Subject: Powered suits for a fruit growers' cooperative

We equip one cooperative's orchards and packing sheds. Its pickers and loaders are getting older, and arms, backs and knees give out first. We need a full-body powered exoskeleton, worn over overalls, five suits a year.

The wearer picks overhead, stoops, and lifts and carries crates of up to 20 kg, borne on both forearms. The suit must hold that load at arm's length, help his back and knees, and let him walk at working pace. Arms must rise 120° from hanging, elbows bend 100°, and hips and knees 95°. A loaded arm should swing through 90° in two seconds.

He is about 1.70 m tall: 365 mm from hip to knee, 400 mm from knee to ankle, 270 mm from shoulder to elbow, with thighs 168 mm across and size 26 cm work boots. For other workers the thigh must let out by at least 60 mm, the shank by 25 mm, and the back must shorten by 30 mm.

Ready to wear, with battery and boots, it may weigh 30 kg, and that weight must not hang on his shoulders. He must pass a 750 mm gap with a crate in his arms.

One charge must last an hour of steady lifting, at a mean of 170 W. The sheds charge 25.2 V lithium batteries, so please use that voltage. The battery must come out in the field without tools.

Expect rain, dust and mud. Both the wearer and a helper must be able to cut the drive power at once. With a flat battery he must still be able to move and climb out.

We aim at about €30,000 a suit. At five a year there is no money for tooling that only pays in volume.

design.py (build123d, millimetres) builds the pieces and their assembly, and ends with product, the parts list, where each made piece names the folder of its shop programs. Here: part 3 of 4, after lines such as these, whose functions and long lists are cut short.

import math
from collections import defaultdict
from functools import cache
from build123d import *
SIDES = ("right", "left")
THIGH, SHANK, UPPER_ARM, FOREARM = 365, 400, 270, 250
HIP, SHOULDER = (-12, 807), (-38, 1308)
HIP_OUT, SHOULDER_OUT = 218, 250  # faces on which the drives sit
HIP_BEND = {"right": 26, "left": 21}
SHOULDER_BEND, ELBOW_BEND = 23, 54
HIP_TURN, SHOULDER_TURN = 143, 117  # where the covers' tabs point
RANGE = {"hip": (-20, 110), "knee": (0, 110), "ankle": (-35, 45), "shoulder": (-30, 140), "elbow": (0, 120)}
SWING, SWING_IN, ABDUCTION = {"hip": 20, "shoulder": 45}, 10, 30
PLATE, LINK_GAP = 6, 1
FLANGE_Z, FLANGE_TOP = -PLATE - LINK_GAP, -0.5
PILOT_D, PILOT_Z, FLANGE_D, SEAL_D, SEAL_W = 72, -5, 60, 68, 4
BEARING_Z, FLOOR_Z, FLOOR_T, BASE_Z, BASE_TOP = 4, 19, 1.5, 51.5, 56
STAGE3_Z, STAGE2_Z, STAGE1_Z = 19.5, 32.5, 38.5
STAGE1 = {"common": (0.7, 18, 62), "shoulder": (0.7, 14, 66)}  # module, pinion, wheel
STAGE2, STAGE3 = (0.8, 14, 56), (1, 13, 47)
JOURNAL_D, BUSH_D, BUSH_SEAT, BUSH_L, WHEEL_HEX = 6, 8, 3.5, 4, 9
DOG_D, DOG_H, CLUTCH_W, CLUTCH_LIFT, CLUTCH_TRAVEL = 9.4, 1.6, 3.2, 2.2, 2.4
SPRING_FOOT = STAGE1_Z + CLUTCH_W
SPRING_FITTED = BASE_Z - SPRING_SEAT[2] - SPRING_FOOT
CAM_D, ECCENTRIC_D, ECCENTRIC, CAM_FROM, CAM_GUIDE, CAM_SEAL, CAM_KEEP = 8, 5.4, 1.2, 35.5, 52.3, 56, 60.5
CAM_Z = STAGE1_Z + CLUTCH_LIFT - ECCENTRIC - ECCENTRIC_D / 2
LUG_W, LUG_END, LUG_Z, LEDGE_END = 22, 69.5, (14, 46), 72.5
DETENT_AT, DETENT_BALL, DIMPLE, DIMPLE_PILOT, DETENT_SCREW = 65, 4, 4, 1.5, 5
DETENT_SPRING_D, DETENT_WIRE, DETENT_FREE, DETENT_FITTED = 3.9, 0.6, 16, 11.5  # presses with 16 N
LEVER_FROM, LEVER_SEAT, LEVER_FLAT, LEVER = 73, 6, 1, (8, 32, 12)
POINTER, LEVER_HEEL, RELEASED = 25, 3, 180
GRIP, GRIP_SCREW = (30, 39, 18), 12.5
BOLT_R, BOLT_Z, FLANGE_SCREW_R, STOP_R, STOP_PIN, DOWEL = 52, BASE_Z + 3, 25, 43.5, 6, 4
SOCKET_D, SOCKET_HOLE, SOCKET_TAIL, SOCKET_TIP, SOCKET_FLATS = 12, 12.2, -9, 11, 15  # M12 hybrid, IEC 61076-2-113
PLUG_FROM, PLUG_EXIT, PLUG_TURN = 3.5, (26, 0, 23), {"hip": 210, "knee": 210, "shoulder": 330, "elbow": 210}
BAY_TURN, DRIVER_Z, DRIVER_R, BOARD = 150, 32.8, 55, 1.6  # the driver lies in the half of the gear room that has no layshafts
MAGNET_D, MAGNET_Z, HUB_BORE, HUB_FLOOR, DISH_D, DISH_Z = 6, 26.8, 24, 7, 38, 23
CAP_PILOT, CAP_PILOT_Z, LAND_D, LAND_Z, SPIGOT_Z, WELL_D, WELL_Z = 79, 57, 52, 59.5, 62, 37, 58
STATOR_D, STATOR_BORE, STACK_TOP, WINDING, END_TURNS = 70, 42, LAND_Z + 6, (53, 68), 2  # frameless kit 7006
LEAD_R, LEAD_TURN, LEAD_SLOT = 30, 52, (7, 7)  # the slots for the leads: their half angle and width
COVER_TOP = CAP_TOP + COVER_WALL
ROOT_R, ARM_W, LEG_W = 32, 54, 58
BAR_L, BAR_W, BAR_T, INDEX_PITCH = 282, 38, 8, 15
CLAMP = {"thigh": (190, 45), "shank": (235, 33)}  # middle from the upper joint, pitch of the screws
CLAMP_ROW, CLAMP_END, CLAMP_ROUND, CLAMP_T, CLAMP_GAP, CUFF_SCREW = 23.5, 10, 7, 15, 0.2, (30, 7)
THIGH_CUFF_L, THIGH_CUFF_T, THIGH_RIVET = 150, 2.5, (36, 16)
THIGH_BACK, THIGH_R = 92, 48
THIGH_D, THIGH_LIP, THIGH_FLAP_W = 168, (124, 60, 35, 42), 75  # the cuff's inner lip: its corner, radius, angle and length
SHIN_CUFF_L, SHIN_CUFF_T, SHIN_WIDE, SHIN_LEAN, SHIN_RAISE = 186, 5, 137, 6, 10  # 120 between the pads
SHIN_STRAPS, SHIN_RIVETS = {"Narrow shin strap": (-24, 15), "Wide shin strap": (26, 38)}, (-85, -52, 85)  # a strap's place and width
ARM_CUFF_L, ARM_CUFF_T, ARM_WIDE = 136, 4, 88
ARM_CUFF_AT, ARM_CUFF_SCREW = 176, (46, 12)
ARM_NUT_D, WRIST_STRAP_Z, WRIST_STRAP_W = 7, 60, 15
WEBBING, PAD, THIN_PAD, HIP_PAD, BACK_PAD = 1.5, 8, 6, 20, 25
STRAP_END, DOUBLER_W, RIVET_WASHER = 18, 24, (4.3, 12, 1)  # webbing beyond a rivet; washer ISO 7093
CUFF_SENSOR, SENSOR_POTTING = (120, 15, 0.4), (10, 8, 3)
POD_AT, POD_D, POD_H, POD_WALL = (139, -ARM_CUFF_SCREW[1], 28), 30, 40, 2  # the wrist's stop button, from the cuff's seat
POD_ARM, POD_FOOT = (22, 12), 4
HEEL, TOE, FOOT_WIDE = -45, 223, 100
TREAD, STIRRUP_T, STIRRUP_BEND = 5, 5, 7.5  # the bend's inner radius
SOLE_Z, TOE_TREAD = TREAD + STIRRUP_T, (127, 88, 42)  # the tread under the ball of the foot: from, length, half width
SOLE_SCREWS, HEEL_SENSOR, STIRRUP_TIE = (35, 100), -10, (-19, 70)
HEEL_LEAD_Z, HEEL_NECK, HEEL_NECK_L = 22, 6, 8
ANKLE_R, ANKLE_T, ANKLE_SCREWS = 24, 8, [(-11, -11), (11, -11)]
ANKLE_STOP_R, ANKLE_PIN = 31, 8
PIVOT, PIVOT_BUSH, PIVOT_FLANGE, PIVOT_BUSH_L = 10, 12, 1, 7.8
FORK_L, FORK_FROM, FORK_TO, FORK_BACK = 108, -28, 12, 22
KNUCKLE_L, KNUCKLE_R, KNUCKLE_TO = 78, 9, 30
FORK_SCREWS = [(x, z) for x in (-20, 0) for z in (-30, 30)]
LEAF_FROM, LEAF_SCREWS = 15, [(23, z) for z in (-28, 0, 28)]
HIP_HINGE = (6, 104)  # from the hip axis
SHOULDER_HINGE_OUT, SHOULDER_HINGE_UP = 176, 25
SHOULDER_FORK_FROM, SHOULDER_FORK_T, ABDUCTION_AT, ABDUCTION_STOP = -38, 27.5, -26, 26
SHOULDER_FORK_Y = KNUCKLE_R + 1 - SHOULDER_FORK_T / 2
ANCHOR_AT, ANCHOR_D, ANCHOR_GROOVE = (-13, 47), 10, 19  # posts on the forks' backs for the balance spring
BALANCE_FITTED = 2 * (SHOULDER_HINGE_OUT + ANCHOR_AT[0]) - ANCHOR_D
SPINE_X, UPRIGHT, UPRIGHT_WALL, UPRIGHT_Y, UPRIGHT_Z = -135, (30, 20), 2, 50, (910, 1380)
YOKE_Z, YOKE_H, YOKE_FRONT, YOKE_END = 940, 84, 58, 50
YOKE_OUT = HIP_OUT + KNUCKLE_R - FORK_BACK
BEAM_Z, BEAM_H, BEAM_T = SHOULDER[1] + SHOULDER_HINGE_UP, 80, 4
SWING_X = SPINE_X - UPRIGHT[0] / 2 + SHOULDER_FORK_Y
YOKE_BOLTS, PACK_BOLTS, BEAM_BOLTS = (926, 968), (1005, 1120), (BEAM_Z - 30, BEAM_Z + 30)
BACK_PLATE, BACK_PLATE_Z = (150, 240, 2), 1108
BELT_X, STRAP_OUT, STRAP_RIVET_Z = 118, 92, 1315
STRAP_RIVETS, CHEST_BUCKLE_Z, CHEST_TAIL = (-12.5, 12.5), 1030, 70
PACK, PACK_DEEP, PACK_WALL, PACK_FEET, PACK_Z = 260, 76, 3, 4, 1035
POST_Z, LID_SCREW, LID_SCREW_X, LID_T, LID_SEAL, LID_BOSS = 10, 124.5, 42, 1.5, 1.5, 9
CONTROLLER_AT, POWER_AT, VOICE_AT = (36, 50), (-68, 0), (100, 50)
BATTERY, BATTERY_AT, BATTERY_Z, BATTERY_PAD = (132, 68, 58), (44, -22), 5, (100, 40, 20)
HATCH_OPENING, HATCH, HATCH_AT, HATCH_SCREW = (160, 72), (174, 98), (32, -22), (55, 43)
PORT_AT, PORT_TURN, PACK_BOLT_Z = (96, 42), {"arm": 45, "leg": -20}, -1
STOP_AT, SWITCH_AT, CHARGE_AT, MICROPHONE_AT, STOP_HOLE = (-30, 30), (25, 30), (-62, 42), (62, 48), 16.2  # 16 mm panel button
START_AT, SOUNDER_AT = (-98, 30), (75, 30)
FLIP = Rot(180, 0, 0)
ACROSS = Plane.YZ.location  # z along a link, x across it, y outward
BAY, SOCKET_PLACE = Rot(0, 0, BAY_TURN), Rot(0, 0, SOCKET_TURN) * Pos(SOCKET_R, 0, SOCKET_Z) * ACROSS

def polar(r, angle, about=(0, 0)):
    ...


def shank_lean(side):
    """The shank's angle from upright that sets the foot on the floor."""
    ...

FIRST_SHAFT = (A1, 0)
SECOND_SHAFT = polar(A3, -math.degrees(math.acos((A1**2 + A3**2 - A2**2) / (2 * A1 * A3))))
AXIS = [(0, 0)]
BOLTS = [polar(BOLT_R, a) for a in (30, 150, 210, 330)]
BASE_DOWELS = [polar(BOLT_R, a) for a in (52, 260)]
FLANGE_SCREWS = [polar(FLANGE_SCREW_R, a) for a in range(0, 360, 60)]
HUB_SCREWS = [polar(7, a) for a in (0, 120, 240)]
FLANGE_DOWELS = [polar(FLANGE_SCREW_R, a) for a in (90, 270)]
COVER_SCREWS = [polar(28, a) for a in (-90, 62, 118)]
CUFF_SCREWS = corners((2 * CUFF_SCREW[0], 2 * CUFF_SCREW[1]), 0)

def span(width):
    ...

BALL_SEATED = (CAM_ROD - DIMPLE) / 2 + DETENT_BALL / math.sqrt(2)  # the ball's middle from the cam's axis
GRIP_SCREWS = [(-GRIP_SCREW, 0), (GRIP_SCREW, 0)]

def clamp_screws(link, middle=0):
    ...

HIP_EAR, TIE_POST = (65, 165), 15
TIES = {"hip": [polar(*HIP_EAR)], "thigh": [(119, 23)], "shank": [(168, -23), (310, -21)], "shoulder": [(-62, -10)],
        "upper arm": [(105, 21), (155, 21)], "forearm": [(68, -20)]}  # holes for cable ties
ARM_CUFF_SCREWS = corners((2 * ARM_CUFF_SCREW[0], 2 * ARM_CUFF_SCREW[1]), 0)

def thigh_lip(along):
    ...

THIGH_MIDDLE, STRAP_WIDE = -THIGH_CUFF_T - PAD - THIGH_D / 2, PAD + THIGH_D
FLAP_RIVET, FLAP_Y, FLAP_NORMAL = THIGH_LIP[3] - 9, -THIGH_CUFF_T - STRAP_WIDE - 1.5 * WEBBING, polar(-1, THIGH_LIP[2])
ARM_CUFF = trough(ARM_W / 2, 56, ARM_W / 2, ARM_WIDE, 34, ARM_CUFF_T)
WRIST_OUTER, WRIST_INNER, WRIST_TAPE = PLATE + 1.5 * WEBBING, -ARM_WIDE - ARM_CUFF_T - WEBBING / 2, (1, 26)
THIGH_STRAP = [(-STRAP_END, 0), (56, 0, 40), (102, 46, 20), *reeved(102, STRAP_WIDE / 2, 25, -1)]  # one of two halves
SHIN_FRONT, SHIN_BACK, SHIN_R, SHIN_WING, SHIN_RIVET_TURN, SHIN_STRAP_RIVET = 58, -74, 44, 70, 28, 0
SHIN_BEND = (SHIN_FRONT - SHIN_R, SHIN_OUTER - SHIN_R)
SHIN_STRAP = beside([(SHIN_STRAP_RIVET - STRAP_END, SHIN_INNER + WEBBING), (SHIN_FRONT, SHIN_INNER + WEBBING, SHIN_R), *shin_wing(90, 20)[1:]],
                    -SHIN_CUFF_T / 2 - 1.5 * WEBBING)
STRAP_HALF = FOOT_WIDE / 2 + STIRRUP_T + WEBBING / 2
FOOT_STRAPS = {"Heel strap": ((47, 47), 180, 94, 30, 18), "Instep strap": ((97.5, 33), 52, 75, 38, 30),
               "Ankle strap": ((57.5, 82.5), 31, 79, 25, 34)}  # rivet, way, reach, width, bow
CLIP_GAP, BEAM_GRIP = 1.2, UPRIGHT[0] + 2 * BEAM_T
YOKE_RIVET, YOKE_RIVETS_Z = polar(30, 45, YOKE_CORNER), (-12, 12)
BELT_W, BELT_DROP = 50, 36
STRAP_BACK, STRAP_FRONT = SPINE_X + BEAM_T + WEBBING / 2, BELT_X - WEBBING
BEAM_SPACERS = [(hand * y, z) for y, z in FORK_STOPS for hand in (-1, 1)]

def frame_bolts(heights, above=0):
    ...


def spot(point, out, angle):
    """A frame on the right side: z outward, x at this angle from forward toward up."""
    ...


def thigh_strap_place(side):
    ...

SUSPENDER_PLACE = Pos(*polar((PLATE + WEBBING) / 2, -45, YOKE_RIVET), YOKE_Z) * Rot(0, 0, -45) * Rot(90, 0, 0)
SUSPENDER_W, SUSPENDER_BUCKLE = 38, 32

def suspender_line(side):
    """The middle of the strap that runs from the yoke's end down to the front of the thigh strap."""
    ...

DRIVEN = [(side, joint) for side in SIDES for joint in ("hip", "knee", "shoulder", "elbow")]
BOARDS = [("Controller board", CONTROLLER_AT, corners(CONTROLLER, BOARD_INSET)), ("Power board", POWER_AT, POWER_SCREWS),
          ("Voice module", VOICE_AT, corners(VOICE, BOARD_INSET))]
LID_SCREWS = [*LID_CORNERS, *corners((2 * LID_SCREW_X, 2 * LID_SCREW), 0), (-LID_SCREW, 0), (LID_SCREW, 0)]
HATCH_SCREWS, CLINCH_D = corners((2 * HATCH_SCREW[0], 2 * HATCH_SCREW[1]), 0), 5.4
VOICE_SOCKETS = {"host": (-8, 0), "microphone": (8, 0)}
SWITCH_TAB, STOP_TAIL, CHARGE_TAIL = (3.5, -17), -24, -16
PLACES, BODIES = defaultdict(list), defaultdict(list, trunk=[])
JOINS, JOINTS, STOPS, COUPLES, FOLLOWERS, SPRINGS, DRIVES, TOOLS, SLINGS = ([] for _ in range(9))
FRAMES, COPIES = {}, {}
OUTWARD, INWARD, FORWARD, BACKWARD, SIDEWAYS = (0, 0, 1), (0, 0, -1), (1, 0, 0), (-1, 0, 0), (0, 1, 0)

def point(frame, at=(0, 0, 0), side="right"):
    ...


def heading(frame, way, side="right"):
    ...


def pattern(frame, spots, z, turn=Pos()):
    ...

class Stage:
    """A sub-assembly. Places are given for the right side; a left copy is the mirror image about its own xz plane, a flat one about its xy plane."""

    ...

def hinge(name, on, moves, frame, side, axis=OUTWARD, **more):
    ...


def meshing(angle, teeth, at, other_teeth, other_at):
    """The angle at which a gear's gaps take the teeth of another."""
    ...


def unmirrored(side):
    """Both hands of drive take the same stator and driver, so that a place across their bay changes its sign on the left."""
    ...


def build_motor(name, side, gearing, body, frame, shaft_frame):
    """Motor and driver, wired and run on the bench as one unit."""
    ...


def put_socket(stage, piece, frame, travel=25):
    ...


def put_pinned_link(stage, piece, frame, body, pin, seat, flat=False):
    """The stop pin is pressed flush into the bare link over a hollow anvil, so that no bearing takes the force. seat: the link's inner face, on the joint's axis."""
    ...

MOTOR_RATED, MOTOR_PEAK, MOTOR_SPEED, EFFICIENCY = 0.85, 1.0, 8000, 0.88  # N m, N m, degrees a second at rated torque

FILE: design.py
def build_drive(side, joint, on, moves, frame, output_angle, bend, plate, plate_frame, pin_seat=None):
    """One drive on its link plate. bend: how far the joint is bent as drawn; pin_seat: for a plate that carries the stop pin of the joint above."""
    name, limb = f"{side} {joint}", "leg" if joint in ("hip", "knee") else "arm"
    gearing = "shoulder" if joint in ("shoulder", "hip") else "common"  # the hips take the shoulders' first stage
    first, second, clutch, cam, detent = [f"{name} {part}" for part in ("first shaft", "second shaft", "clutch", "release", "detent")]
    second_angle = meshing(output_angle, STAGE3[2], AXIS[0], STAGE3[1], SECOND_SHAFT)
    first_angle = meshing(second_angle, STAGE2[2], SECOND_SHAFT, STAGE2[1], FIRST_SHAFT)
    rotor_angle = meshing(first_angle, STAGE1[gearing][2], FIRST_SHAFT, STAGE1[gearing][1], AXIS[0])
    output_frame = frame * Rot(0, 0, output_angle)
    second_frame = frame * Pos(*SECOND_SHAFT) * Rot(0, 0, second_angle)
    first_frame = frame * Pos(*FIRST_SHAFT) * Rot(0, 0, first_angle)
    cam_frame = frame * Plane((0, 0, CAM_Z), OUTWARD, FORWARD).location
    lever_frame = frame * Pos(LEVER_FROM, 0, CAM_Z)

    drive = Stage(f"{name} drive", on, side)
    case = drive.put(f"{side.title()} housing", frame)
    drive.put_all("Layshaft bush", pattern(frame, (FIRST_SHAFT, SECOND_SHAFT), FLOOR_Z - BUSH_SEAT), travel=40, press=case)
    drive.put_all("Dowel", pattern(frame, BASE_DOWELS, BASE_Z - 7.5), press=case)
    drive.put_bearing("Crossed roller", frame * Pos(0, 0, BEARING_Z), moves, INWARD)
    drive.put("Circlip", frame * Pos(0, 0, BEARING_Z), INWARD, snap=case)
    drive.put("Lip seal", frame * Pos(0, 0, PILOT_Z), INWARD, press=case)
    wheel = drive.put("Output wheel", output_frame, travel=60, body=moves)
    flange = drive.put("Output flange", output_frame, INWARD, body=moves, glue=wheel)  # retaining compound takes up the hexagon's play
    drive.put_all("Dowel", pattern(output_frame, FLANGE_DOWELS, FLANGE_Z - 5.5), INWARD, body=moves, press=flange)
    holder = drive.put("Magnet holder", frame, travel=50, body=moves, glue=wheel)
    drive.put("Encoder magnet", frame * Pos(0, 0, MAGNET_Z), body=moves, glue=holder)
    COPIES[name, "socket"], COPIES[name, "socket fixed"] = put_socket(drive, "Drive socket", frame * SOCKET_PLACE)
    second_shaft = drive.put("Second shaft", second_frame, travel=40, body=second)
    first_shaft = drive.put("First shaft", first_frame, travel=40, body=first)
    second_wheel = drive.put("Second wheel", second_frame, body=second, glue=second_shaft)  # retaining compound takes up the hexagon's play
    rod = Stage(f"{name} cam rod", cam, side)
    cam_rod = rod.put("Release cam", cam_frame)
    rod.put("Cam seal", cam_frame * Pos(0, 0, CAM_SEAL))
    drive.take(rod, cam_frame)
    drive.put("Set screw", frame * Pos(CAM_KEEP, 0, CAM_Z + CAM_D / 2 + 4.3), glue=case)  # stands free in the cam's groove, held by thread lock
    ball_frame, plug_frame = frame * Pos(DETENT_AT, 0, CAM_Z - BALL_SEATED), frame * Pos(DETENT_AT, 0, LUG_Z[0] + DETENT_SCREW)
    ball = drive.put("Detent ball", ball_frame, INWARD, body=detent)
    ball_spring = drive.put("Detent spring", plug_frame, INWARD)
    drive.put("Detent screw", plug_frame * Pos(0, 0, -DETENT_SCREW) * FLIP, glue=case)  # flush with the lug, held by thread lock
    clutch_gear = drive.put("Shoulder clutch wheel" if gearing == "shoulder" else "Clutch wheel", first_frame, body=clutch)
    spring = drive.put("Clutch spring", first_frame * Pos(0, 0, SPRING_FOOT))
    motor, base, stator, magnets, motor_pinion = build_motor(name, side, gearing, on, frame, frame * Rot(0, 0, rotor_angle))
    drive.take(motor, frame)
    JOINS.append([base, case, "glue"])  # flange sealant
    if pin_seat is None:
        COPIES[name, "plate"] = drive.place(plate, plate_frame, flat=True)
        drive.step([COPIES[name, "plate"]], frame, INWARD)
    else:
        COPIES[name, "plate"] = put_pinned_link(drive, plate, plate_frame, on, "Short stop pin", pin_seat, flat=True)
    drive.put_all("Drive bolt", pattern(frame, BOLTS, BOLT_Z), travel=65)
    lever = drive.put("Release lever", lever_frame, FORWARD, body=cam)
    drive.put("Set screw", lever_frame * Pos(LEVER[0] / 2, 0, LEVER_FLAT + 5), body=cam)
    if limb == "leg":
        drive.put("Release grip", lever_frame, FORWARD, body=cam)
        drive.put_all("Grip screw", pattern(lever_frame * ACROSS, GRIP_SCREWS, GRIP[0]), travel=35, body=cam)

    axis = (0, 1, 0) if joint == "knee" else (0, -1, 0)  # bending is positive
    hinge(name, on, moves, frame, side, axis, range=[round(a - bend, 1) for a in RANGE[joint]])
    for body, at in ((second, second_frame), (first, first_frame), (f"{name} rotor", frame)):
        hinge(body, on, body, at * Pos(0, 0, STAGE1_Z), side, axis)
    hinge(cam, on, cam, cam_frame * Pos(0, 0, CAM_KEEP), side, heading(frame, FORWARD, side), range=[0, RELEASED], holds_by=[ball, cam_rod])
    STOPS.extend({"joint": cam, "at": at, "between": [lever, case]} for at in (0, RELEASED))
    JOINTS.append({"name": detent, "type": "slide", "on": on, "moves": detent, "at": point(ball_frame, side=side),
                   "axis": heading(frame, INWARD, side), "range": [0, round((CAM_D + DETENT_BALL) / 2 - BALL_SEATED, 1)]})
    FOLLOWERS.append({"joint": detent, "between": [ball, cam_rod], "toward": -1})
    SPRINGS.append({"copy": ball_spring, "from": [on, point(plug_frame, side=side)], "to": [detent, point(plug_frame, (0, 0, DETENT_FITTED), side)]})
    JOINTS.append({"name": clutch, "type": "slide", "on": first, "moves": clutch, "at": point(first_frame, (0, 0, STAGE1_Z), side),
                   "axis": heading(frame, OUTWARD, side), "range": [0, CLUTCH_TRAVEL]})
    FOLLOWERS.append({"joint": clutch, "between": [clutch_gear, cam_rod], "toward": -1})
    SPRINGS.append({"copy": spring, "from": [clutch, point(first_frame, (0, 0, SPRING_FOOT), side)], "to": [on, point(first_frame, (0, 0, SPRING_FOOT + SPRING_FITTED), side)]})
    train = [(second, name, STAGE3, second_shaft, wheel), (first, second, STAGE2, first_shaft, second_wheel),
             (f"{name} rotor", first, STAGE1[gearing], motor_pinion, clutch_gear)]
    COUPLES.extend({"follows": fast, "drive": slow, "ratio": -stage[2] / stage[1], "between": pair} for fast, slow, stage, *pair in train)
    ratio = math.prod(stage[2] / stage[1] for _, _, stage, *_ in train)
    DRIVES.append({"joint": name, "by": [stator, magnets], "rated": round(MOTOR_RATED * ratio * EFFICIENCY), "peak": int(MOTOR_PEAK * ratio * EFFICIENCY),
                   "speed": round(MOTOR_SPEED / ratio)})
    FRAMES[name] = frame
    return drive


def mount_link(limb, name, frame, body):
    """Screws a link to its output flange, with its stop pin in the plate's slot. The frame lies on the flange."""
    limb.put_all("Screw M5x12", pattern(frame, FLANGE_SCREWS + HUB_SCREWS, -PLATE, FLIP), body=body)
    ends = next(joint["range"] for joint in JOINTS if joint["name"] == name)
    STOPS.extend({"joint": name, "at": at, "between": [COPIES[body, "stop pin"], COPIES[name, "plate"]]} for at in ends)


def hinge_frame(joint):
    if joint == "hip":
        return Plane((HIP[0] + HIP_HINGE[0], -HIP_OUT - KNUCKLE_R, HIP[1] + HIP_HINGE[1]), (0, 0, -1), BACKWARD).location
    return Plane((SWING_X, -SHOULDER_HINGE_OUT, BEAM_Z), (0, -1, 0), (0, 0, -1)).location


def put_pin(stage, piece, frame, grip, body=None):
    pin = stage.put(piece, frame, travel=grip + 12, body=body)
    stage.put("Pin clip", frame * Pos(0, 0, -grip / 2 - CLIP_GAP), BACKWARD, 15, body=body, snap=pin)


def hang_shoulder_fork(trunk, stops):
    side, frame = trunk.side, hinge_frame("shoulder")
    name, pivot = f"{side} shoulder abduction", frame * Pos(ABDUCTION_AT, SHOULDER_FORK_Y) * Rot(90, 0, 0)
    rocker = Stage(f"{side} bushed fork", f"{side} shoulder fork", side)
    ears = COPIES[f"{side} shoulder swing"] = rocker.put("Shoulder fork", frame, flat=True)
    for turn in (FLIP, Pos()):
        rocker.put("Pivot bush", pivot * turn * Pos(0, 0, -SHOULDER_FORK_T / 2), INWARD, 12, press=ears)
    trunk.take(rocker, frame, FORWARD)
    put_pin(trunk, "Abduction pin", pivot, BEAM_GRIP)
    post = frame * Pos(ANCHOR_AT[0], KNUCKLE_R + 1, -ANCHOR_AT[1]) * Rot(-90, 0, 0)
    trunk.put("Spring anchor", post, body=rocker.body)
    hinge(name, "trunk", rocker.body, pivot, side, BACKWARD if side == "right" else FORWARD, range=[0, ABDUCTION], holds_by="load")  # a load on the arm brings it in to its stop
    STOPS.extend({"joint": name, "at": at, "between": [ears, stop]} for at, stop in zip((0, ABDUCTION), stops))
    return [rocker.body, point(post, (0, 0, ANCHOR_GROOVE), side)]


def hang_limb(trunk, limb, joint, on):
    """Screws the knuckle to the limb's first plate, and pins it into its fork."""
    frame, name, side = hinge_frame(joint), f"{limb.side} {joint} swing", limb.side
    leaf = limb.put(f"{joint.title()} knuckle", frame, BACKWARD, flat=True)
    for turn in (FLIP, Pos()):
        limb.put("Pivot bush", frame * turn * Pos(0, 0, -KNUCKLE_L / 2), INWARD, 12, press=leaf)
    limb.put_all("Screw M6x16", pattern(frame * Plane.XZ.location, LEAF_SCREWS, KNUCKLE_R + PLATE))
    trunk.take(limb, frame, FORWARD, 30)
    put_pin(trunk, "Hinge pin", frame * FLIP if joint == "shoulder" else frame, FORK_L, on)
    axis = [v if side == "right" else -v for v in heading(frame, OUTWARD, side)]
    room = {"after": {f"{other} hip swing": SWING_IN for other in SIDES if other != side}} if joint == "hip" else {}  # one leg swings in as the other swings out
    hinge(name, on, limb.body, frame, side, axis, range=[-SWING_IN, SWING[joint]], holds_by="hand", **room)  # follows the wearer's limb
    STOPS.extend({"joint": name, "at": at, "between": [leaf, COPIES[name]]} for at in (-SWING_IN, SWING[joint]))


def clamp_link(limb, link, frame, body):
    """The clamp that holds a black plate on its bright bar. Gives the frame of the cuff's seat."""
    frame = frame * Pos(CLAMP[link][0], 0)
    clamp = limb.put(f"{link.title()} clamp", frame, INWARD, body=body)
    limb.put("Stop pin", frame * Pos(0, 0, -CLAMP_T), INWARD, body=body, press=clamp)
    limb.put_all("Screw M5x16", pattern(frame, clamp_screws(link), PLATE), travel=17, body=body)
    return frame * Pos(0, 0, -CLAMP_T)


def screw_cuff(limb, piece, seat, thickness, body):
    """The screws come in through the cuff's upper end."""
    screws = [limb.place(piece, frame, body) for frame in pattern(seat, CUFF_SCREWS, -thickness, FLIP)]
    limb.steps.append({"put": screws, "path": [heading(seat, move, limb.side) for move in ((0, 0, -40), (-150, 0, 0))]})


def put_cuff_sensor(limb, cuff, frame, floor, middle, length, body):
    """On the floor of a trough, with its wires toward the trunk."""
    FRAMES[body, "sensor"] = frame * Plane((floor, middle, -length / 2), OUTWARD, FORWARD).location
    COPIES[body, "cuff"], COPIES[body, "sensor"] = cuff, limb.put("Cuff sensor", FRAMES[body, "sensor"], body=body, glue=cuff)


def put_rivet(stage, piece, seat, body=None):
    """A wide washer spreads its head's grip on the webbing."""
    stage.put("Rivet washer", seat, travel=10, body=body)
    stage.put(piece, seat * Pos(0, 0, RIVET_WASHER[2]), travel=12, body=body)


def put_loaded_strap(stage, piece, frame, way, travel, rivet_piece, seats, body=None):
    """seats: the rivets' places on the webbing, with x along it."""
    sewn = Stage(f"doubled {piece.lower()} {len(PLACES[piece]) + 1}", body or stage.body, stage.side)
    strap = sewn.put(piece, frame, flat=True)
    for seat in seats:
        sewn.put("Strap doubler", seat, travel=10, sew=strap)
    stage.take(sewn, frame, way, travel)
    for seat in seats:
        put_rivet(stage, rivet_piece, seat * Pos(0, 0, WEBBING), body)
    return strap


def put_buckle(stage, piece, frame, straps, body=None):
    """The webbing slides in buckles and sliders; a sewn hem at its end keeps them on it."""
    catch = stage.put(piece, frame, travel=10, body=body)
    JOINS.extend([catch, strap, "sew"] for strap in straps)


def build_foot(side, ankle, out):
    """out: the outer face of the ankle fitting."""
    foot = Stage(f"{side} foot unit", f"{side} foot", side)
    floor = Pos(ankle[0], -(out - ANKLE_T - STIRRUP_T - FOOT_WIDE / 2), 0)
    wall = spot(ankle, out, 0)
    stirrup = COPIES[side, "stirrup"] = foot.put(f"{side.title()} stirrup", floor * Plane((0, 0, 0), OUTWARD, FORWARD).location)
    fitting = foot.put("Ankle fitting", wall * Pos(0, 0, -ANKLE_T / 2), flat=True)
    foot.put_all("Screw M5x12", pattern(wall, ANKLE_SCREWS, -ANKLE_T - STIRRUP_T, FLIP), travel=16)
    foot.put("Tread", floor, INWARD, glue=stirrup)
    COPIES[side, "sole"] = foot.place("Heel sensor", floor * Pos(HEEL_SENSOR, 0, SOLE_Z) * Rot(0, 0, -90), glue=stirrup)
    foot.steps.append({"put": [COPIES[side, "sole"]], "path": [heading(floor, move, side) for move in ((0, 12, 0), (0, 0, 140))]})
    shoe = foot.put("Shoe", floor, travel=140)
    foot.put("Toe tread", floor, INWARD, glue=shoe)
    foot.put("Toe cap", floor, (0.5, 0, 0.87), 50, glue=shoe)
    foot.put_all("Screw M5x12", pattern(floor, [(x, 0) for x in SOLE_SCREWS], TREAD, FLIP))
    for name, ((x, z), way, reach, width, bow) in FOOT_STRAPS.items():
        frame = floor * Pos(x, 0, z) * Rot(0, -way, 0)
        halves = [frame] if name == "Heel strap" else [frame, frame * FLIP]
        walls = [Rot(turn, 0, 0) * Pos(0, 0, STRAP_HALF + WEBBING / 2) for turn in ((-90, 90) if name == "Heel strap" else (-90,))]
        straps = [put_loaded_strap(foot, name, half, FORWARD, 60, "Stirrup rivet", [half * seat for seat in walls]) for half in halves]
        if name != "Heel strap":
            catch, keeper, angles = ("Buckle", "Wide slider", [50]) if width > 25 else ("Narrow buckle", "Narrow slider", [42, 90])
            for half, strap in zip(halves, straps):
                for angle in angles:
                    centre = half * Pos(reach - bow, STRAP_HALF - bow) * Rot(0, 0, angle)
                    foot.put(keeper, centre * ACROSS * Pos(0, 0, bow + WEBBING / 2), travel=10, sew=strap)
            put_buckle(foot, catch, frame * ACROSS * Pos(0, 0, reach + WEBBING / 2), straps)
    FRAMES[side, "floor"] = floor
    return foot, fitting


def build_leg(trunk, side):
    bracket, thigh, shank = [f"{side} {part}" for part in ("hip bracket", "thigh", "shank")]
    bend, lean = HIP_BEND[side], shank_lean(side)
    knee = polar(THIGH, bend - 90, HIP)
    ankle = polar(SHANK, -lean - 90, knee)
    knee_out = HIP_OUT - LINK_GAP
    thigh_frame = FRAMES[thigh] = spot(HIP, HIP_OUT + FLANGE_Z, bend - 90)
    shank_frame = FRAMES[shank] = spot(knee, knee_out + FLANGE_Z, -lean - 90)
    ankle_frame = shank_frame * Pos(SHANK, 0)

    leg = Stage(f"{side} leg", bracket, side)
    leg.take(build_drive(side, "hip", bracket, thigh, spot(HIP, HIP_OUT, HIP_TURN), bend - 90 - HIP_TURN, bend,
                         "Hip plate", spot(HIP, HIP_OUT - PLATE / 2, 0)), thigh_frame)
    COPIES[thigh] = put_pinned_link(leg, "Leg bar", thigh_frame, thigh, "Stop pin", thigh_frame * Pos(0, 0, -BAR_T))
    mount_link(leg, f"{side} hip", thigh_frame, thigh)
    leg.take(build_drive(side, "knee", thigh, shank, spot(knee, knee_out, bend + 90), 180 - bend - lean, bend + lean,
                         "Thigh plate", spot(knee, knee_out - PLATE / 2, bend + 90)), thigh_frame)
    COPIES[side, "shank bar"] = put_pinned_link(leg, "Leg bar", shank_frame, shank, "Stop pin", shank_frame * Pos(0, 0, -BAR_T))
    mount_link(leg, f"{side} knee", shank_frame, shank)
    thigh_seat = clamp_link(leg, "thigh", thigh_frame, thigh)
    plate = COPIES[shank] = leg.put("Shank plate", shank_frame * Pos(0, 0, PLATE / 2), body=shank, flat=True)
    shin_seat = clamp_link(leg, "shank", shank_frame, shank)
    leg.put("Pivot bush", ankle_frame, INWARD, body=shank, press=plate)
    pin = leg.put("Ankle stop pin", ankle_frame * Pos(-ANKLE_STOP_R, 0, -PLATE), INWARD, body=shank, press=plate)

    cuff = leg.put("Thigh cuff", thigh_seat * ACROSS, (0, -1, 0), body=thigh, flat=True)
    screw_cuff(leg, "Screw M5x8", thigh_seat, THIGH_CUFF_T, thigh)
    lip = thigh_seat * ACROSS * Plane(thigh_lip(FLAP_RIVET), polar(1, THIGH_LIP[2] - 90), FLAP_NORMAL).location
    flap = put_loaded_strap(leg, "Thigh flap", thigh_seat * ACROSS, (0, -1, 0), 25, "Cuff rivet",
                            pattern(lip, [(0, z) for z in span(2 * THIGH_RIVET[1])], THIGH_CUFF_T / 2 + WEBBING), thigh)
    put_cuff_sensor(leg, cuff, thigh_seat * ACROSS, THIGH_CUFF_T / 2 - THIGH_BACK, THIGH_MIDDLE, THIGH_CUFF_L, thigh)
    leg.put("Thigh pad", thigh_seat * ACROSS, FORWARD, 130, body=thigh, flat=True, glue=cuff)
    girth = thigh_strap_place(side)
    outer = COPIES[side, "thigh strap"] = put_loaded_strap(leg, "Thigh strap", girth, FORWARD, 40, "Cuff rivet", [girth * Pos(0, WEBBING / 2) * Rot(-90, 0, 0)], thigh)
    inner = leg.put("Thigh strap", girth * Pos(0, STRAP_WIDE) * FLIP, FORWARD, 40, body=thigh, flat=True, sew=flap)
    leg.put("Narrow slider", girth * Pos(33, -WEBBING / 2) * Rot(90, 0, 0), travel=10, body=thigh, sew=outer)
    put_buckle(leg, "Narrow buckle", girth * Pos(THIGH_STRAP[2][0] + WEBBING / 2, STRAP_WIDE / 2) * ACROSS, (inner, outer), body=thigh)
    shin = shin_seat * Rot(0, 0, SHIN_LEAN) * ACROSS * Pos(0, 0, -SHIN_RAISE)
    cuff = leg.put(f"{side.title()} shin cuff", shin, (0, -1, 0), body=shank, flat=True)
    screw_cuff(leg, "Screw M5x10", shin_seat, SHIN_CUFF_T, shank)
    leg.put("Shin hook tape", shin, FORWARD, body=shank, flat=True, glue=cuff)
    wing = shin * Pos(*SHIN_BEND) * Rot(0, 0, 90 - SHIN_RIVET_TURN) * ACROSS
    leg.put_all("Shin rivet", pattern(wing, [(0, z) for z in SHIN_RIVETS], SHIN_R + SHIN_CUFF_T / 2 + WEBBING - 0.2), travel=12, body=shank)
    for piece, (z, _) in SHIN_STRAPS.items():
        leg.put(piece, shin * Pos(0, 0, z), FORWARD, 60, body=shank, flat=True)
        put_rivet(leg, "Shin strap rivet", shin * Pos(SHIN_STRAP_RIVET, SHIN_STRAP[0][1] - WEBBING / 2, z) * Rot(90, 0, 0), shank)
    leg.put("Shin pad", shin, travel=SHIN_CUFF_L + 10, body=shank, flat=True, glue=cuff)

    foot, fitting = build_foot(side, ankle, knee_out + FLANGE_Z - PIVOT_FLANGE)
    leg.take(foot, ankle_frame, INWARD, 12)
    leg.put("Ankle screw", ankle_frame * Pos(0, 0, -PIVOT_FLANGE), body=foot.body)
    ends = [round(a - lean, 1) for a in RANGE["ankle"]]
    hinge(f"{side} ankle", shank, foot.body, ankle_frame, side, (0, -1, 0), range=ends, holds_by="hand")  # follows the wearer's foot
    STOPS.extend({"joint": f"{side} ankle", "at": at, "between": [fitting, pin]} for at in ends)
    hang_limb(trunk, leg, "hip", "trunk")


PAYLOAD = 10  # kg on each forearm

def build_arm(trunk, side):
    bracket, upper, fore = [f"{side} {part}" for part in ("shoulder bracket", "upper arm", "forearm")]
    elbow, elbow_out = polar(UPPER_ARM, SHOULDER_BEND - 90, SHOULDER), SHOULDER_OUT + FLANGE_Z
    upper_frame = spot(SHOULDER, elbow_out, SHOULDER_BEND - 90)
    fore_frame = spot(elbow, elbow_out + FLANGE_Z, SHOULDER_BEND + ELBOW_BEND - 90)

    arm = Stage(f"{side} arm", bracket, side)
    arm.take(build_drive(side, "shoulder", bracket, upper, spot(SHOULDER, SHOULDER_OUT, SHOULDER_TURN), SHOULDER_BEND - 90 - SHOULDER_TURN, SHOULDER_BEND,
                         f"{side.title()} shoulder bracket", Pos(SHOULDER[0], PLATE / 2 - SHOULDER_OUT, SHOULDER[1])), upper_frame)
    arm.take(build_drive(side, "elbow", upper, fore, spot(elbow, elbow_out, SHOULDER_BEND + 90), 180 + ELBOW_BEND, ELBOW_BEND,
                         "Upper arm link", spot(elbow, elbow_out - PLATE / 2, SHOULDER_BEND + 90), upper_frame * Pos(0, 0, -PLATE)), upper_frame, INWARD, 15)
    mount_link(arm, f"{side} shoulder", upper_frame, upper)
    link = put_pinned_link(arm, "Forearm link", fore_frame * Pos(0, 0, -PLATE / 2), fore, "Short stop pin", fore_frame * Pos(0, 0, -PLATE), flat=True)
    mount_link(arm, f"{side} elbow", fore_frame, fore)
    seat = fore_frame * Pos(ARM_CUFF_AT, 0, -PLATE)
    cuff = arm.put("Forearm cuff", seat * ACROSS, (0, -1, 0), body=fore, flat=True)
    arm.put_all("Cuff nut", pattern(seat, ARM_CUFF_SCREWS, -ARM_CUFF_T, FLIP), travel=12, body=fore, press=cuff)
    under_pod = [(x, y) for x, y in ARM_CUFF_SCREWS if y < 0 and side == "left"]
    arm.put_all("Screw M5x12", pattern(seat, [at for at in ARM_CUFF_SCREWS if at not in under_pod], PLATE), body=fore)
    if under_pod:
        pod = Stage("wrist stop", fore, side)
        top = FRAMES["wrist stop"] = seat * Pos(*POD_AT) * FLIP
        COPIES["stop pod"] = pod.put("Stop pod", top)
        COPIES["wrist stop"] = pod.put("Stop button", top, travel=30)
        pod.put("Stop button nut", top * Pos(0, 0, -PACK_WALL) * FLIP, travel=POD_H)
        arm.take(pod, seat)
        arm.put_all("Screw M5x16", pattern(seat, under_pod, PLATE + POD_FOOT), body=fore)
    wrist = seat * ACROSS * Pos(0, 0, WRIST_STRAP_Z)
    arm.put("Wrist hook tape", wrist, SIDEWAYS, body=fore, flat=True, glue=link)
    put_cuff_sensor(arm, cuff, seat * ACROSS, ARM_CUFF[1][0] + ARM_CUFF_T / 2, -(ARM_WIDE + ARM_CUFF_T) / 2, ARM_CUFF_L, fore)
    padded = Stage(f"{side} padded strap", fore, side)
    strap = padded.put("Wrist strap", wrist, flat=True)
    padded.put("Wrist pad", wrist * Pos(0, -(ARM_WIDE + ARM_CUFF_T) / 2), BACKWARD, glue=strap)
    arm.take(padded, wrist, FORWARD, 60)
    put_rivet(arm, "Cuff rivet", wrist * Pos(0, WRIST_INNER - WEBBING / 2) * Rot(90, 0, 0), fore)
    arm.put("Forearm pad", seat * ACROSS, INWARD, ARM_CUFF_L + 4, body=fore, flat=True, glue=cuff)
    COPIES[fore], FRAMES[fore] = link, fore_frame
    post = spot(SHOULDER, SHOULDER_OUT, 0) * Pos(*TIES["shoulder"][0])
    COPIES[side, "tie post"] = arm.put("Tie post", post * Pos(0, 0, -PLATE) * FLIP)
    arm.put("Post screw", post, travel=17)
    TOOLS.append({"on": cuff, "at": point(seat * ACROSS, (ARM_CUFF[1][0], -ARM_WIDE / 2, 0), side), "payload_kg": PAYLOAD})
    hang_limb(trunk, arm, "shoulder", f"{side} shoulder fork")


def build_frame(trunk):
    front = Pos(SPINE_X, 0, 0) * ACROSS
    trunk.put("Pelvis yoke", Pos(0, 0, YOKE_Z))
    trunk.put_all("Upright", [Pos(SPINE_X - UPRIGHT[0] / 2, y, UPRIGHT_Z[0]) for y in (-UPRIGHT_Y, UPRIGHT_Y)], BACKWARD)
    trunk.put_all("Crush sleeve", pattern(front, frame_bolts(YOKE_BOLTS + PACK_BOLTS + BEAM_BOLTS), -UPRIGHT[0]), INWARD, 32)
    trunk.put_all("Frame bolt", pattern(front, frame_bolts(YOKE_BOLTS), -UPRIGHT[0], FLIP), travel=50)
    trunk.put_all("Frame nut", pattern(front, frame_bolts(YOKE_BOLTS), PLATE))
    beam, bolts = front * Pos(0, BEAM_Z), frame_bolts(BEAM_BOLTS, BEAM_Z) + BEAM_SPACERS
    trunk.put("Shoulder beam", beam)
    trunk.put_all("Frame bolt", pattern(beam, bolts, BEAM_T), travel=50)
    spacers = trunk.put_all("Beam spacer", pattern(beam, BEAM_SPACERS, -UPRIGHT[0]), INWARD, 45)
    trunk.put("Shoulder beam", beam * Pos(0, 0, -UPRIGHT[0] - BEAM_T), INWARD)
    trunk.put_all("Frame nut", pattern(beam, bolts, -UPRIGHT[0] - BEAM_T, FLIP))
    hooks = []
    for k, side in enumerate(SIDES):
        trunk.side = side
        COPIES[f"{side} hip swing"] = trunk.put("Hinge fork", hinge_frame("hip"), SIDEWAYS, flat=True)
        trunk.put_all("Screw M6x16", pattern(hinge_frame("hip") * Plane.XZ.location, FORK_SCREWS, FORK_BACK + PLATE))
        hooks.append(hang_shoulder_fork(trunk, spacers[k::2]))
    trunk.side, (x, _, z) = "right", hooks[0][1]
    spring = trunk.put("Balance spring", Pos(x, -BALANCE_FITTED / 2, z) * Rot(-90, 0, 0), BACKWARD)
    SPRINGS.append({"copy": spring, "from": hooks[0], "to": hooks[1]})


PACK_FRAME = Plane((SPINE_X - UPRIGHT[0] - PACK_FEET, 0, PACK_Z), (0, -1, 0), BACKWARD).location
PACK_LEFT = PACK_FRAME * Pos(-PACK / 2, 0) * ACROSS
STOP_FRAME, SWITCH_FRAME, CHARGE_FRAME, START_FRAME, SOUNDER_FRAME = [PACK_LEFT * Pos(*at) * FLIP for at in (STOP_AT, SWITCH_AT, CHARGE_AT, START_AT, SOUNDER_AT)]
MICROPHONE_FRAME = PACK_FRAME * Pos(MICROPHONE_AT[0], PACK / 2, MICROPHONE_AT[1]) * Rot(-90, 0, 0)
PORT_FRAMES = {limb: PACK_FRAME * Pos(PORT_AT[0], up * PACK / 2, PORT_AT[1]) * Rot(-90 * up, 0, 0) for limb, up in (("arm", 1), ("leg", -1))}


def build_pack(trunk):
    front = Pos(SPINE_X, 0, 0) * ACROSS
    case = trunk.put("Pack case", PACK_FRAME)
    trunk.put_all("Frame bolt", pattern(PACK_FRAME, frame_bolts(PACK_BOLTS, PACK_Z), PACK_BOLT_Z), travel=125)
    trunk.put("Back plate", front * Pos(0, BACK_PLATE_Z))
    trunk.put_all("Frame nut", pattern(front, frame_bolts(PACK_BOLTS), BACK_PLATE[2]))
    for piece, at, screws in BOARDS:
        trunk.put(piece, PACK_FRAME * Pos(*at, POST_Z), travel=80)
        trunk.put_all("Tapping screw", pattern(PACK_FRAME * Pos(*at), screws, POST_Z + BOARD), travel=80)
    for piece, frame in (("Stop button", STOP_FRAME), ("Start button", START_FRAME), ("Sounder", SOUNDER_FRAME)):
        COPIES["pack", piece] = trunk.put(piece, frame, travel=30)
        trunk.put("Stop button nut", frame * Pos(0, 0, -PACK_WALL) * FLIP)
    trunk.put("Charge socket", CHARGE_FRAME)
    trunk.put("Charge socket nut", CHARGE_FRAME * Pos(0, 0, -PACK_WALL) * FLIP)
    trunk.put("Main switch", SWITCH_FRAME, snap=case)
    trunk.put("Microphone", MICROPHONE_FRAME, glue=case)
    trunk.put("Battery mat", PACK_FRAME * Pos(*BATTERY_AT, PACK_WALL), travel=80, glue=case)
    trunk.put("Battery", PACK_FRAME * Pos(*BATTERY_AT, BATTERY_Z), travel=80)
    for side in SIDES[::-1]:
        trunk.side = side
        for limb, frame in PORT_FRAMES.items():
            COPIES[f"{side} {limb}", "socket"], COPIES["open pack"] = put_socket(trunk, "Pack socket", frame, 16)
    trunk.put("Lid gasket", PACK_FRAME * Pos(0, 0, PACK_DEEP))
    lid, hatch = Stage("lid with nuts", "trunk"), Stage("padded hatch", "trunk")
    rim = PACK_FRAME * Pos(0, 0, PACK_DEEP + LID_SEAL)
    sheet = lid.put("Pack lid", rim)
    lid.put_all("Clinch nut", pattern(rim * Pos(*HATCH_AT), HATCH_SCREWS, 0, FLIP), press=sheet)
    trunk.take(lid, rim)
    trunk.put_all("Tapping screw", pattern(rim, LID_SCREWS, LID_T))
    seat = rim * Pos(*HATCH_AT, LID_T + LID_SEAL)
    door = hatch.put("Battery hatch", seat)
    hatch.put("Hatch gasket", seat * FLIP, glue=door)
    hatch.put("Battery pad", rim * Pos(*BATTERY_AT, LID_T + LID_SEAL) * FLIP, glue=door)
    trunk.take(hatch, seat)
    trunk.put_all("Thumb screw", pattern(seat, HATCH_SCREWS, LID_T))


def plug_in_looms(trunk):
    for side in SIDES:
        trunk.side = side
        ports = [(f"{side} {limb}", "Pack plug", "trunk", frame * Rot(0, 0, PORT_TURN[limb])) for limb, frame in PORT_FRAMES.items()]
        for joint, turn in PLUG_TURN.items():
            name = f"{side} {joint}"
            ports.append((name, "Drive plug", carrier_of(name), FRAMES[name] * SOCKET_PLACE * Rot(0, 0, turn)))
        for name, piece, body, frame in ports:
            FRAMES[name, "plug"] = frame
            COPIES[name, "plug"] = COPIES["last plug"] = trunk.put(piece, frame, travel=12, body=body)


def carrier_of(name):
    return next(joint["on"] for joint in JOINTS if joint["name"] == name)


def build_covers(trunk):
    """They slide on over the looms."""
    for side, joint in DRIVEN:
        trunk.side, name, leg = side, f"{side} {joint}", joint in ("hip", "knee")
        frame, body = FRAMES[name], carrier_of(name)
        trunk.put(f"{side.title()} {'leg' if leg else joint} cover", frame, travel=55, body=body)
        trunk.put_all("Cover screw" if leg else "Black cover screw", pattern(frame, COVER_SCREWS, COVER_TOP), body=body)
    trunk.side = "right"


def build_webbing(trunk):
    front, yoke = Pos(SPINE_X, 0, 0) * ACROSS, "Pelvis yoke-1"
    trunk.put("Seat strap", Pos(0, 0, YOKE_Z - 51), INWARD, glue=yoke)
    trunk.put("Back pad", front * Pos(0, BACK_PLATE_Z, BACK_PLATE[2]), glue="Back plate-1")
    trunk.put("Lumbar pad", front * Pos(0, sum(YOKE_BOLTS) / 2, PLATE), glue=yoke)
    belt_face = Pos(BELT_X + WEBBING / 2, 0, YOKE_Z - BELT_DROP) * ACROSS
    for side in SIDES:
        trunk.side = side
        belt = trunk.put(f"{side.title()} waist belt", Pos(0, 0, YOKE_Z), BACKWARD, 40, flat=True)
        trunk.put("Belt slider", belt_face * Pos(-54, 0), sew=belt)
        trunk.put("Hip pad", spot((3, YOKE_Z), YOKE_OUT - PLATE, 0) * FLIP, glue=yoke)
        seats = pattern(front, [(y - STRAP_OUT, STRAP_RIVET_Z) for y in STRAP_RIVETS], BEAM_T + WEBBING, Rot(0, 0, 90))
        over = put_loaded_strap(trunk, "Shoulder strap", spot((0, 0), STRAP_OUT, 0), (0, 1, 0), 100, "Beam rivet", seats)
        chest = trunk.put("Chest strap", spot((0, 0), STRAP_OUT, 0), BACKWARD, flat=True, sew=belt)
        put_buckle(trunk, "Belt buckle", Pos(STRAP_FRONT + WEBBING / 2, -STRAP_OUT, CHEST_BUCKLE_Z) * ACROSS * Rot(0, 0, 90), (over, chest))
        hanger = trunk.put(f"{side.title()} hanger", SUSPENDER_PLACE, FORWARD, 10, flat=True)
        strap = trunk.put(f"{side.title()} suspender", SUSPENDER_PLACE, FORWARD, 10, flat=True, sew=COPIES[side, "thigh strap"])
        SLINGS.append([strap, "trunk", f"{side} thigh"])  # stretches by a third as the hip extends
        trunk.put_all("Yoke rivet", pattern(SUSPENDER_PLACE * ACROSS, [(z, 0) for z in YOKE_RIVETS_Z], WEBBING / 2))
        _, upper, lower, _ = [Vector(p) for p in suspender_line(side)]
        run = lower - upper
        face = SUSPENDER_PLACE * Plane(upper, run, (-run.Y, run.X, 0)).location
        put_buckle(trunk, "Buckle", face * Pos(SUSPENDER_BUCKLE, 0, WEBBING / 2), (hanger, strap))
        trunk.put_all("Wide slider", pattern(face, [(74, 0), (108, 0)], WEBBING / 2), travel=10, sew=strap)
    put_buckle(trunk, "Belt buckle", belt_face, ("Right waist belt-1", "Left waist belt-1"))


def build_suit():
    trunk = Stage("suit", "trunk")
    build_frame(trunk)
    for side in SIDES:
        trunk.side = side
        build_leg(trunk, side)
        build_arm(trunk, side)
    trunk.side = "right"
    build_pack(trunk)
    plug_in_looms(trunk)
    build_covers(trunk)
    build_webbing(trunk)
    return trunk.steps


# ================================================================ wiring
# Motors' rail: battery 25.2 V, fuse 20 A, two 30 A relays in series, then a 12 A fuse for each limb's two drives.
# A drive draws 6 A at most, and the controller holds all eight to 18 A together.
# Control rail: fuse 1 A and main switch; a converter gives 3.3 V, 0.2 A for controller and voice module.
# Stop chain: the buttons on the pack and at the left wrist lie in series with all relay coils; only the start button latches it again.
# It then charges the drivers through a resistor, and the controller closes the relays once it has seen that neither is welded.
# The sounder warns of a low battery and of faults. A 29.4 V 2 A charger reaches the battery through the panel socket, a fuse and a diode.
# Each drive's own driver feeds its motor, reads its Hall sensors, thermistor and joint angle, and gives torque only while the CAN bus commands it.
# At start the controller checks that each joint follows its motor; in use it stops a motor that has lost its joint.
# The hips' and elbows' drivers read the cuffs' force sensors, the knees' the heels'. The wearer leads by moving a joint, which gives way;
# the voice sets the share of the load that the cuffs bear, and the force read at a forearm serves both elbow and shoulder.
RAIL_NETS, CAN_NETS, FORCE_NETS = ["+24V", "GND"], ["CANH", "CANL"], ["FORCE", "RETURN"]
PHASE_NETS, HALL_NETS = ["U", "V", "W"], ["+3V3", "GND", "HALL1", "HALL2", "HALL3", "TEMP"]
CONTROLLER_NETS = ["+3V3", "GND", *CAN_NETS, "CLOSE1", "CLOSE2", "PERMIT", "ALARM", "AUX_SEEN", "RUN_SEEN", "MID_SEEN", "MOTORS_SEEN"]
VOICE_NETS, BATTERY_NETS, CHARGE_NETS, SWITCH_NETS = ["+3V3", "GND", "TX", "RX"], ["GND", "BAT"], ["CHARGE", "GND"], ["CONTROL", "AUX"]
STOP_NETS, WRIST_STOP_NETS, START_NETS, SOUNDER_NETS = ["AUX", "LOOP"], ["LOOP", "SAFE"], ["SAFE", "RUN"], ["AUX", "SOUND"]
LIMB_SOCKETS = {"right arm": ("J10", "J11"), "left arm": ("J12", "J13"), "right leg": ("J14", "J15"), "left leg": ("J16", "J17")}  # rail and bus
WIRE_COLOURS = defaultdict(lambda: "red", GND="black", CANH="yellow", CANL="green", TX="green", RX="white", V="yellow", W="blue", HALL1="yellow",
                           HALL2="green", HALL3="blue", TEMP="white", FORCE="grey", RETURN="black", LOOP="brown", SAFE="blue", SOUND="white", MIC="white")
LOOM_R, PAIR_R, INLINE_R, DRIVE_AMPS, PHASE_AMPS, SUIT_AMPS = 3.5, 1.5, 3.5, 6, 10.3, 18
THIGH_SLACK, SHANK_SLACK = 5 * INDEX_PITCH, 2 * INDEX_PITCH  # a bight in the loom lets each link out to its last hole


def plug(piece, ref):
    return {"board": f"{piece} board-1", "ref": ref, "keyed": "by the reach of its branch"}


def terminal(copy, by, frame, at, out, row=SIDEWAYS, side="right", **more):
    return {"on": copy, "by": by, "at": point(frame, at, side), "out": heading(frame, out, side), "row": heading(frame, row, side), **more}


def loom_plug(side, name):
    name = f"{side} {name}"
    return terminal(COPIES[name, "socket"], "M12 6", FRAMES[name, "plug"], PLUG_EXIT, FORWARD, side=side, drawn=COPIES[name, "plug"],
                    amps=12, mm2=1.5, keyed="by the reach of its branch")


def socket_leads(name, frame, side):
    pins = {str(pin): point(frame, (*polar(2.6, a), SOCKET_TAIL), side) for pin, a in enumerate(range(0, 360, 60), 1)}
    return terminal(COPIES[name, "socket"], "lead", frame, (0, 0, SOCKET_TAIL), INWARD, side=side, pins=pins)


def inline_pair(copy, frame, at, way, side, lead):
    """Sealed M5 plug and coupling: the loom's half, and that of the sensor's lead, which leaves it this way."""
    loom, own = [terminal(copy, "M5 4", frame, at, [hand * v for v in way], OUTWARD, side) for hand in (-1, 1)]
    return {**loom, "mates": f"{lead}.plug"}, own


def tie(copy, frame, at, along, side):
    return {"tie": copy, "at": point(frame, at, side), "along": heading(frame, along, side)}


def dab(copy, frame, at, along, side):
    return {"by": "glue", "on": copy, "at": point(frame, at, side), "along": heading(frame, along, side)}


def cuff_sensor(side, link):
    body = f"{side} {link}"
    return terminal(COPIES[body, "sensor"], "lead", FRAMES[body, "sensor"], (0, 0, SENSOR_POTTING[2] / 2), BACKWARD, side=side, pitch=1.5)


def wires(start, end, nets, size, amps, first=(1, 1)):
    return [[net, f"{start}.{first[0] + k}", f"{end}.{first[1] + k}", f"{size} {WIRE_COLOURS[net]}", amps] for k, net in enumerate(nets)]


def limb_bus(side, limb, joints):
    """Rail and bus from the pack's plug to a splice, and from there to each drive: ends, wires and cables."""
    port = FRAMES[f"{side} {limb}", "plug"] * Pos(*PLUG_EXIT)
    ends = {"pack": loom_plug(side, limb), "splice": {"by": "splice", "at": point(port, (30, 0, 0), side), "along": heading(port, FORWARD, side)},
            **{joint: loom_plug(side, joint) for joint in joints}}
    legs = [("pack", "splice", "AWG16 silicone", 2 * DRIVE_AMPS), *[("splice", joint, "AWG18 silicone", DRIVE_AMPS) for joint in joints]]
    bus = [{"kind": "2x0.08 twisted robot cable", "d": 3, "from": start, "to": end,
            "cores": [[net, str(pin), str(pin), WIRE_COLOURS[net], 0.05] for pin, net in enumerate(CAN_NETS, 3)]} for start, end, *_ in legs]
    return ends, [wire for start, end, size, amps in legs for wire in wires(start, end, RAIL_NETS, size, amps)], bus


def sensor_lead(name, own, sensor, holds, runs):
    return {"name": name, "after": COPIES["last plug"], "ends": {"plug": own, "sensor": sensor}, "holds": holds, "runs": runs,
            "wires": wires("plug", "sensor", FORCE_NETS, "AWG28 flex", 0.01)}


def leg_looms(side):
    ends, rail, bus = limb_bus(side, "leg", ("hip", "knee"))
    hip, thigh, shank, floor = spot(HIP, HIP_OUT, 0), FRAMES[f"{side} thigh"], FRAMES[f"{side} shank"], FRAMES[side, "floor"]
    cuff, cuff_lead, heel_lead = COPIES[f"{side} thigh", "cuff"], f"{side.title()} thigh lead", f"{side.title()} heel lead"
    ends["cuff"], cuff_plug = inline_pair(cuff, thigh, (165, -LEG_W / 2 - 9, INLINE_R - CLAMP_T), BACKWARD, side, cuff_lead)
    ends["heel"], heel_plug = inline_pair(COPIES[f"{side} shank"], shank, (240, -LEG_W / 2 - INLINE_R, PLATE / 2), FORWARD, side, heel_lead)
    calf, shin = [tie(COPIES[f"{side} shank"], shank, (x, y - 6.5 - PAIR_R, PLATE / 2), FORWARD, side) for x, y in TIES["shank"]]
    holds = {
        "ear": tie(COPIES[f"{side} hip", "plate"], hip * Rot(0, 0, HIP_EAR[1]), (HIP_EAR[0] + 12, 0, -PLATE / 2), SIDEWAYS, side),
        "thigh bar": tie(COPIES[f"{side} thigh"], thigh, (100, -BAR_W / 2 - LOOM_R, -BAR_T / 2), FORWARD, side),
        "thigh": tie(COPIES[f"{side} knee", "plate"], thigh, (THIGH - TIES["thigh"][0][0], -LEG_W / 2 - LOOM_R, PLATE / 2), FORWARD, side),
        "shank bar": tie(COPIES[side, "shank bar"], shank, (85, -BAR_W / 2 - PAIR_R, -BAR_T / 2), FORWARD, side), "calf": calf,
    }
    runs = [{"via": ["pack", 30, "splice", 175, "ear", 240, "thigh bar", 152 + THIGH_SLACK, point(thigh, (178, -105, 4), side), "thigh", 135, "knee"], "cover": "braid"},
            {"via": ["ear", 80, "hip"], "cover": "braid"}, {"via": ["thigh", 65, "cuff"], "cover": "sleeve"},
            {"via": ["thigh", 218, point(shank, (-35, -78, 0), side), "shank bar", 88 + SHANK_SLACK, point(shank, (126, -60, 0), side), "calf", 50, "heel"], "cover": "twisted"}]
    sensors = [wire for joint, end in (("hip", "cuff"), ("knee", "heel")) for wire in wires(joint, end, FORCE_NETS, "AWG28 flex", 0.01, (5, 1))]
    heel = terminal(COPIES[side, "sole"], "lead", floor, (HEEL_SENSOR, -FOOT_WIDE / 2 - HEEL_NECK_L, HEEL_LEAD_Z), (0, -1, 0), FORWARD, side, pitch=1.5)
    stirrup = tie(COPIES[side, "stirrup"], floor, (STIRRUP_TIE[0] - 4, -FOOT_WIDE / 2 - STIRRUP_T - PAIR_R, STIRRUP_TIE[1]), INWARD, side)
    back = dab(cuff, FRAMES[f"{side} thigh", "sensor"], (8, -30, -THIGH_CUFF_T - PAIR_R), SIDEWAYS, side)
    return [{"name": f"{side.title()} leg loom", "after": COPIES["last plug"], "ends": ends, "holds": holds, "runs": runs, "cables": bus, "wires": rail + sensors},
            sensor_lead(cuff_lead, cuff_plug, cuff_sensor(side, "thigh"), {"back": back}, [{"via": ["plug", 145, "back", 40, "sensor"], "cover": "sleeve"}]),
            sensor_lead(heel_lead, heel_plug, heel, {"shin": shin, "stirrup": stirrup},
                        [{"via": ["plug", 50, "shin", 202, point(shank, (SHANK, -52, PLATE + 8), side), "stirrup"], "cover": "twisted"},
                         {"via": ["stirrup", 60, "sensor"], "cover": "sleeve"}])]


def arm_looms(side):
    ends, rail, bus = limb_bus(side, "arm", ("shoulder", "elbow"))
    shoulder, elbow, fore = spot(SHOULDER, SHOULDER_OUT, 0), FRAMES[f"{side} elbow"], FRAMES[f"{side} forearm"]
    name = f"{side.title()} forearm lead"
    ends["cuff"], cuff_plug = inline_pair(COPIES[f"{side} forearm"], fore, (62, -ARM_W / 2 + 2, -PLATE - INLINE_R), FORWARD, side, name)
    holds = {
        "bracket": tie(COPIES[side, "tie post"], shoulder * Pos(*TIES["shoulder"][0]), (0, 0, -PLATE - TIE_POST - LOOM_R), FORWARD, side),
        **{hold: tie(COPIES[f"{side} elbow", "plate"], elbow, (x, *polar(LOOM_R, turn, (ARM_W / 2, -PLATE))), BACKWARD, side)
           for hold, turn, (x, _) in zip(("lower", "upper"), (0, -65), TIES["upper arm"])},
    }
    runs = [{"via": ["pack", 30, "splice", 215, "bracket", 222, point(shoulder, (5, -25, -PLATE - 2 * TIE_POST), side), "upper"], "cover": "braid"},
            {"via": ["splice", 250, "shoulder"], "cover": "braid"}, {"via": ["upper", 52, "lower"], "cover": "white spiral"},
            {"via": ["lower", 100, "elbow"], "cover": "braid"}, {"via": ["lower", 200, point(fore, (-10, -15, -PLATE - 10), side), "cuff"], "cover": "sleeve"}]
    rail += wires("elbow", "cuff", FORCE_NETS, "AWG28 flex", 0.01, (5, 1))
    lead = sensor_lead(name, cuff_plug, cuff_sensor(side, "forearm"), {}, [{"via": ["plug", 65, "sensor"], "cover": "sleeve"}])
    if side == "left":
        rail += wires("pack", "cuff", WRIST_STOP_NETS, "AWG26 flex", 0.25, (5, 3))
        lead["ends"]["stop"] = terminal(COPIES["wrist stop"], "solder", FRAMES["wrist stop"], (0, 0, STOP_TAIL), INWARD, side=side, pitch=6)
        lead["holds"] = {"link": dab(COPIES[f"{side} forearm"], fore, (ARM_CUFF_AT, -ARM_W / 2 - PAIR_R, -PLATE / 2), FORWARD, side),
                         "pod": dab(COPIES["stop pod"], FRAMES["wrist stop"], (-POD_D, 0, -POD_ARM[1] - PAIR_R), FORWARD, side)}
        lead["runs"].append({"via": ["plug", 110, "link", 125, "pod", 55, "stop"], "cover": "sleeve"})
        lead["wires"] += wires("plug", "stop", WRIST_STOP_NETS, "AWG26 flex", 0.25, (3, 1))
    return [{"name": f"{side.title()} arm loom", "after": COPIES["last plug"], "ends": ends, "holds": holds, "runs": runs, "cables": bus, "wires": rail}, lead]


def plain_lead(name, start, length, end, cores, after=None):
    """cores: rows of nets, wire size and amps, from pin 1 on."""
    laid = []
    for nets, size, amps in cores:
        laid += wires("a", "b", nets, size, amps, (len(laid) + 1,) * 2)
    return {"name": name, "after": after or COPIES["open pack"], "ends": {"a": start, "b": end}, "runs": [["a", length, "b"]], "wires": laid}


def drive_leads(side, joint):
    """Inside a drive: from the socket and from the stator to the driver."""
    name, title = f"{side} {joint}", f"{side.title()} {joint}"
    frame, (inlet, phases, halls) = FRAMES[name], [{"board": COPIES[name, "driver"], "ref": ref} for ref in ("J1", "J2", "J3")]
    winding, sensors = [terminal(COPIES[name, "stator"], "lead", frame * BAY * Rot(0, 0, hand * unmirrored(side) * LEAD_TURN), (LEAD_R, 0, LAND_Z - END_TURNS),
                                 INWARD, side=side, pitch=pitch) for hand, pitch in ((1, 3), (-1, 1))]
    return [plain_lead(f"{title} phases", winding, 24, {**phases, "out": heading(frame, OUTWARD, side)}, [(PHASE_NETS, "AWG20 silicone", PHASE_AMPS)], COPIES[name, "driver fixed"]),
            plain_lead(f"{title} Hall lead", sensors, 30, halls, [(HALL_NETS, "AWG28 PTFE", 0.02)], COPIES[name, "driver fixed"]),
            plain_lead(f"{title} socket lead", socket_leads(name, frame * SOCKET_PLACE, side), 70, {**inlet, "amps": 7},  # two of its six contacts are loaded
                       [(RAIL_NETS, "AWG18 silicone", DRIVE_AMPS), (CAN_NETS + FORCE_NETS, "AWG28 PTFE", 0.05)], COPIES[name, "socket fixed"])]


def port_lead(side, limb):
    """Inside the pack: from the power board to a limb's socket. The left arm's also carries the wrist's stop."""
    name, (rail, bus) = f"{side} {limb}", LIMB_SOCKETS[f"{side} {limb}"]
    signals = CAN_NETS + WRIST_STOP_NETS * (name == "left arm")
    wall = dab("Pack case-1", PORT_FRAMES[limb], (-90, 0, -PACK_WALL - LOOM_R), FORWARD, side)
    holds, trunk, branch, reach = ({"wall": wall}, [["socket", 115, "wall"]], "wall", 85) if side == "right" else ({}, [], "socket", 65)
    return {"name": f"{side.title()} {limb} port", "after": COPIES["open pack"], "holds": holds,
            "ends": {"socket": socket_leads(name, PORT_FRAMES[limb], side), "rail": plug("Power", rail), "bus": plug("Power", bus)},
            "runs": [*trunk, [branch, reach, "rail"], {"via": [branch, reach + 15, "bus"], "cover": "twisted"}],
            "wires": [*wires("rail", "socket", [f"{limb_rail(name)}>+24V"], "AWG16 silicone", 2 * DRIVE_AMPS, (2, 1)),
                      *wires("rail", "socket", ["GND"], "AWG16 silicone", 2 * DRIVE_AMPS, (1, 2)), *wires("bus", "socket", signals, "AWG26", 0.25, (1, 3))]}


def limb_rail(name):
    return name.upper().replace(" ", "_")


def harnesses():
    battery = terminal("Battery-1", "lead", PACK_FRAME * Pos(*BATTERY_AT), (-BATTERY[0] / 2, -22, 32), BACKWARD, pitch=5)
    inlet = terminal("Charge socket-1", "solder", CHARGE_FRAME, (0, 0, CHARGE_TAIL), INWARD, FORWARD, pitch=4)
    switch = terminal("Main switch-1", "spade 4.8", SWITCH_FRAME, (0, 0, SWITCH_TAB[1]), INWARD, FORWARD, pitch=2 * SWITCH_TAB[0])
    stop, start, sounder = [terminal(COPIES["pack", piece], "solder", frame, (0, 0, STOP_TAIL), INWARD, FORWARD, pitch=6)
                            for piece, frame in (("Stop button", STOP_FRAME), ("Start button", START_FRAME), ("Sounder", SOUNDER_FRAME))]
    microphone = terminal("Microphone-1", "lead", MICROPHONE_FRAME, (0, 0, -6), INWARD, FORWARD, pitch=2.5)
    voice = {name: terminal("Voice module-1", f"JST PH {pins}", PACK_FRAME * Pos(*VOICE_AT), (*VOICE_SOCKETS[name], POST_Z + BOARD + 6), OUTWARD)
             for name, pins in (("host", 4), ("microphone", 2))}
    return [
        plain_lead("Battery lead", battery, 80, plug("Power", "J1"), [(BATTERY_NETS, "AWG14 silicone", SUIT_AMPS)]),
        plain_lead("Charge lead", inlet, 60, plug("Power", "J7"), [(CHARGE_NETS, "AWG22", 2)]),
        plain_lead("Switch lead", plug("Power", "J2"), 50, switch, [(SWITCH_NETS, "AWG22", 0.4)]),
        plain_lead("Stop lead", plug("Power", "J3"), 50, stop, [(STOP_NETS, "AWG24", 0.25)]),
        plain_lead("Start lead", plug("Power", "J4"), 70, start, [(START_NETS, "AWG24", 0.25)]),
        plain_lead("Sounder lead", plug("Power", "J5"), 50, sounder, [(SOUNDER_NETS, "AWG24", 0.02)]),
        plain_lead("Controller lead", plug("Power", "J6"), 70, plug("Controller", "J1"), [(CONTROLLER_NETS, "AWG26", 0.2)]),
        plain_lead("Voice lead", plug("Controller", "J2"), 50, voice["host"], [(VOICE_NETS, "AWG26", 0.1)]),
        plain_lead("Microphone lead", microphone, 100, voice["microphone"], [(["MIC", "GND"], "AWG28", 0.01)]),
        *[port_lead(side, limb) for side in SIDES for limb in PORT_FRAMES],
        *[lead for axis in DRIVEN for lead in drive_leads(*axis)],
        *[loom for side in SIDES for looms in (leg_looms, arm_looms) for loom in looms(side)],
    ]


# ================================================================ what the pieces are
ALLOY, SHEET_ALLOY, GEAR_STEEL = "aluminium 6061-T6", "aluminium 5052-H32", "case-hardening steel 16MnCr5"
BLACK, BRIGHT = "black anodised", "aluminium"
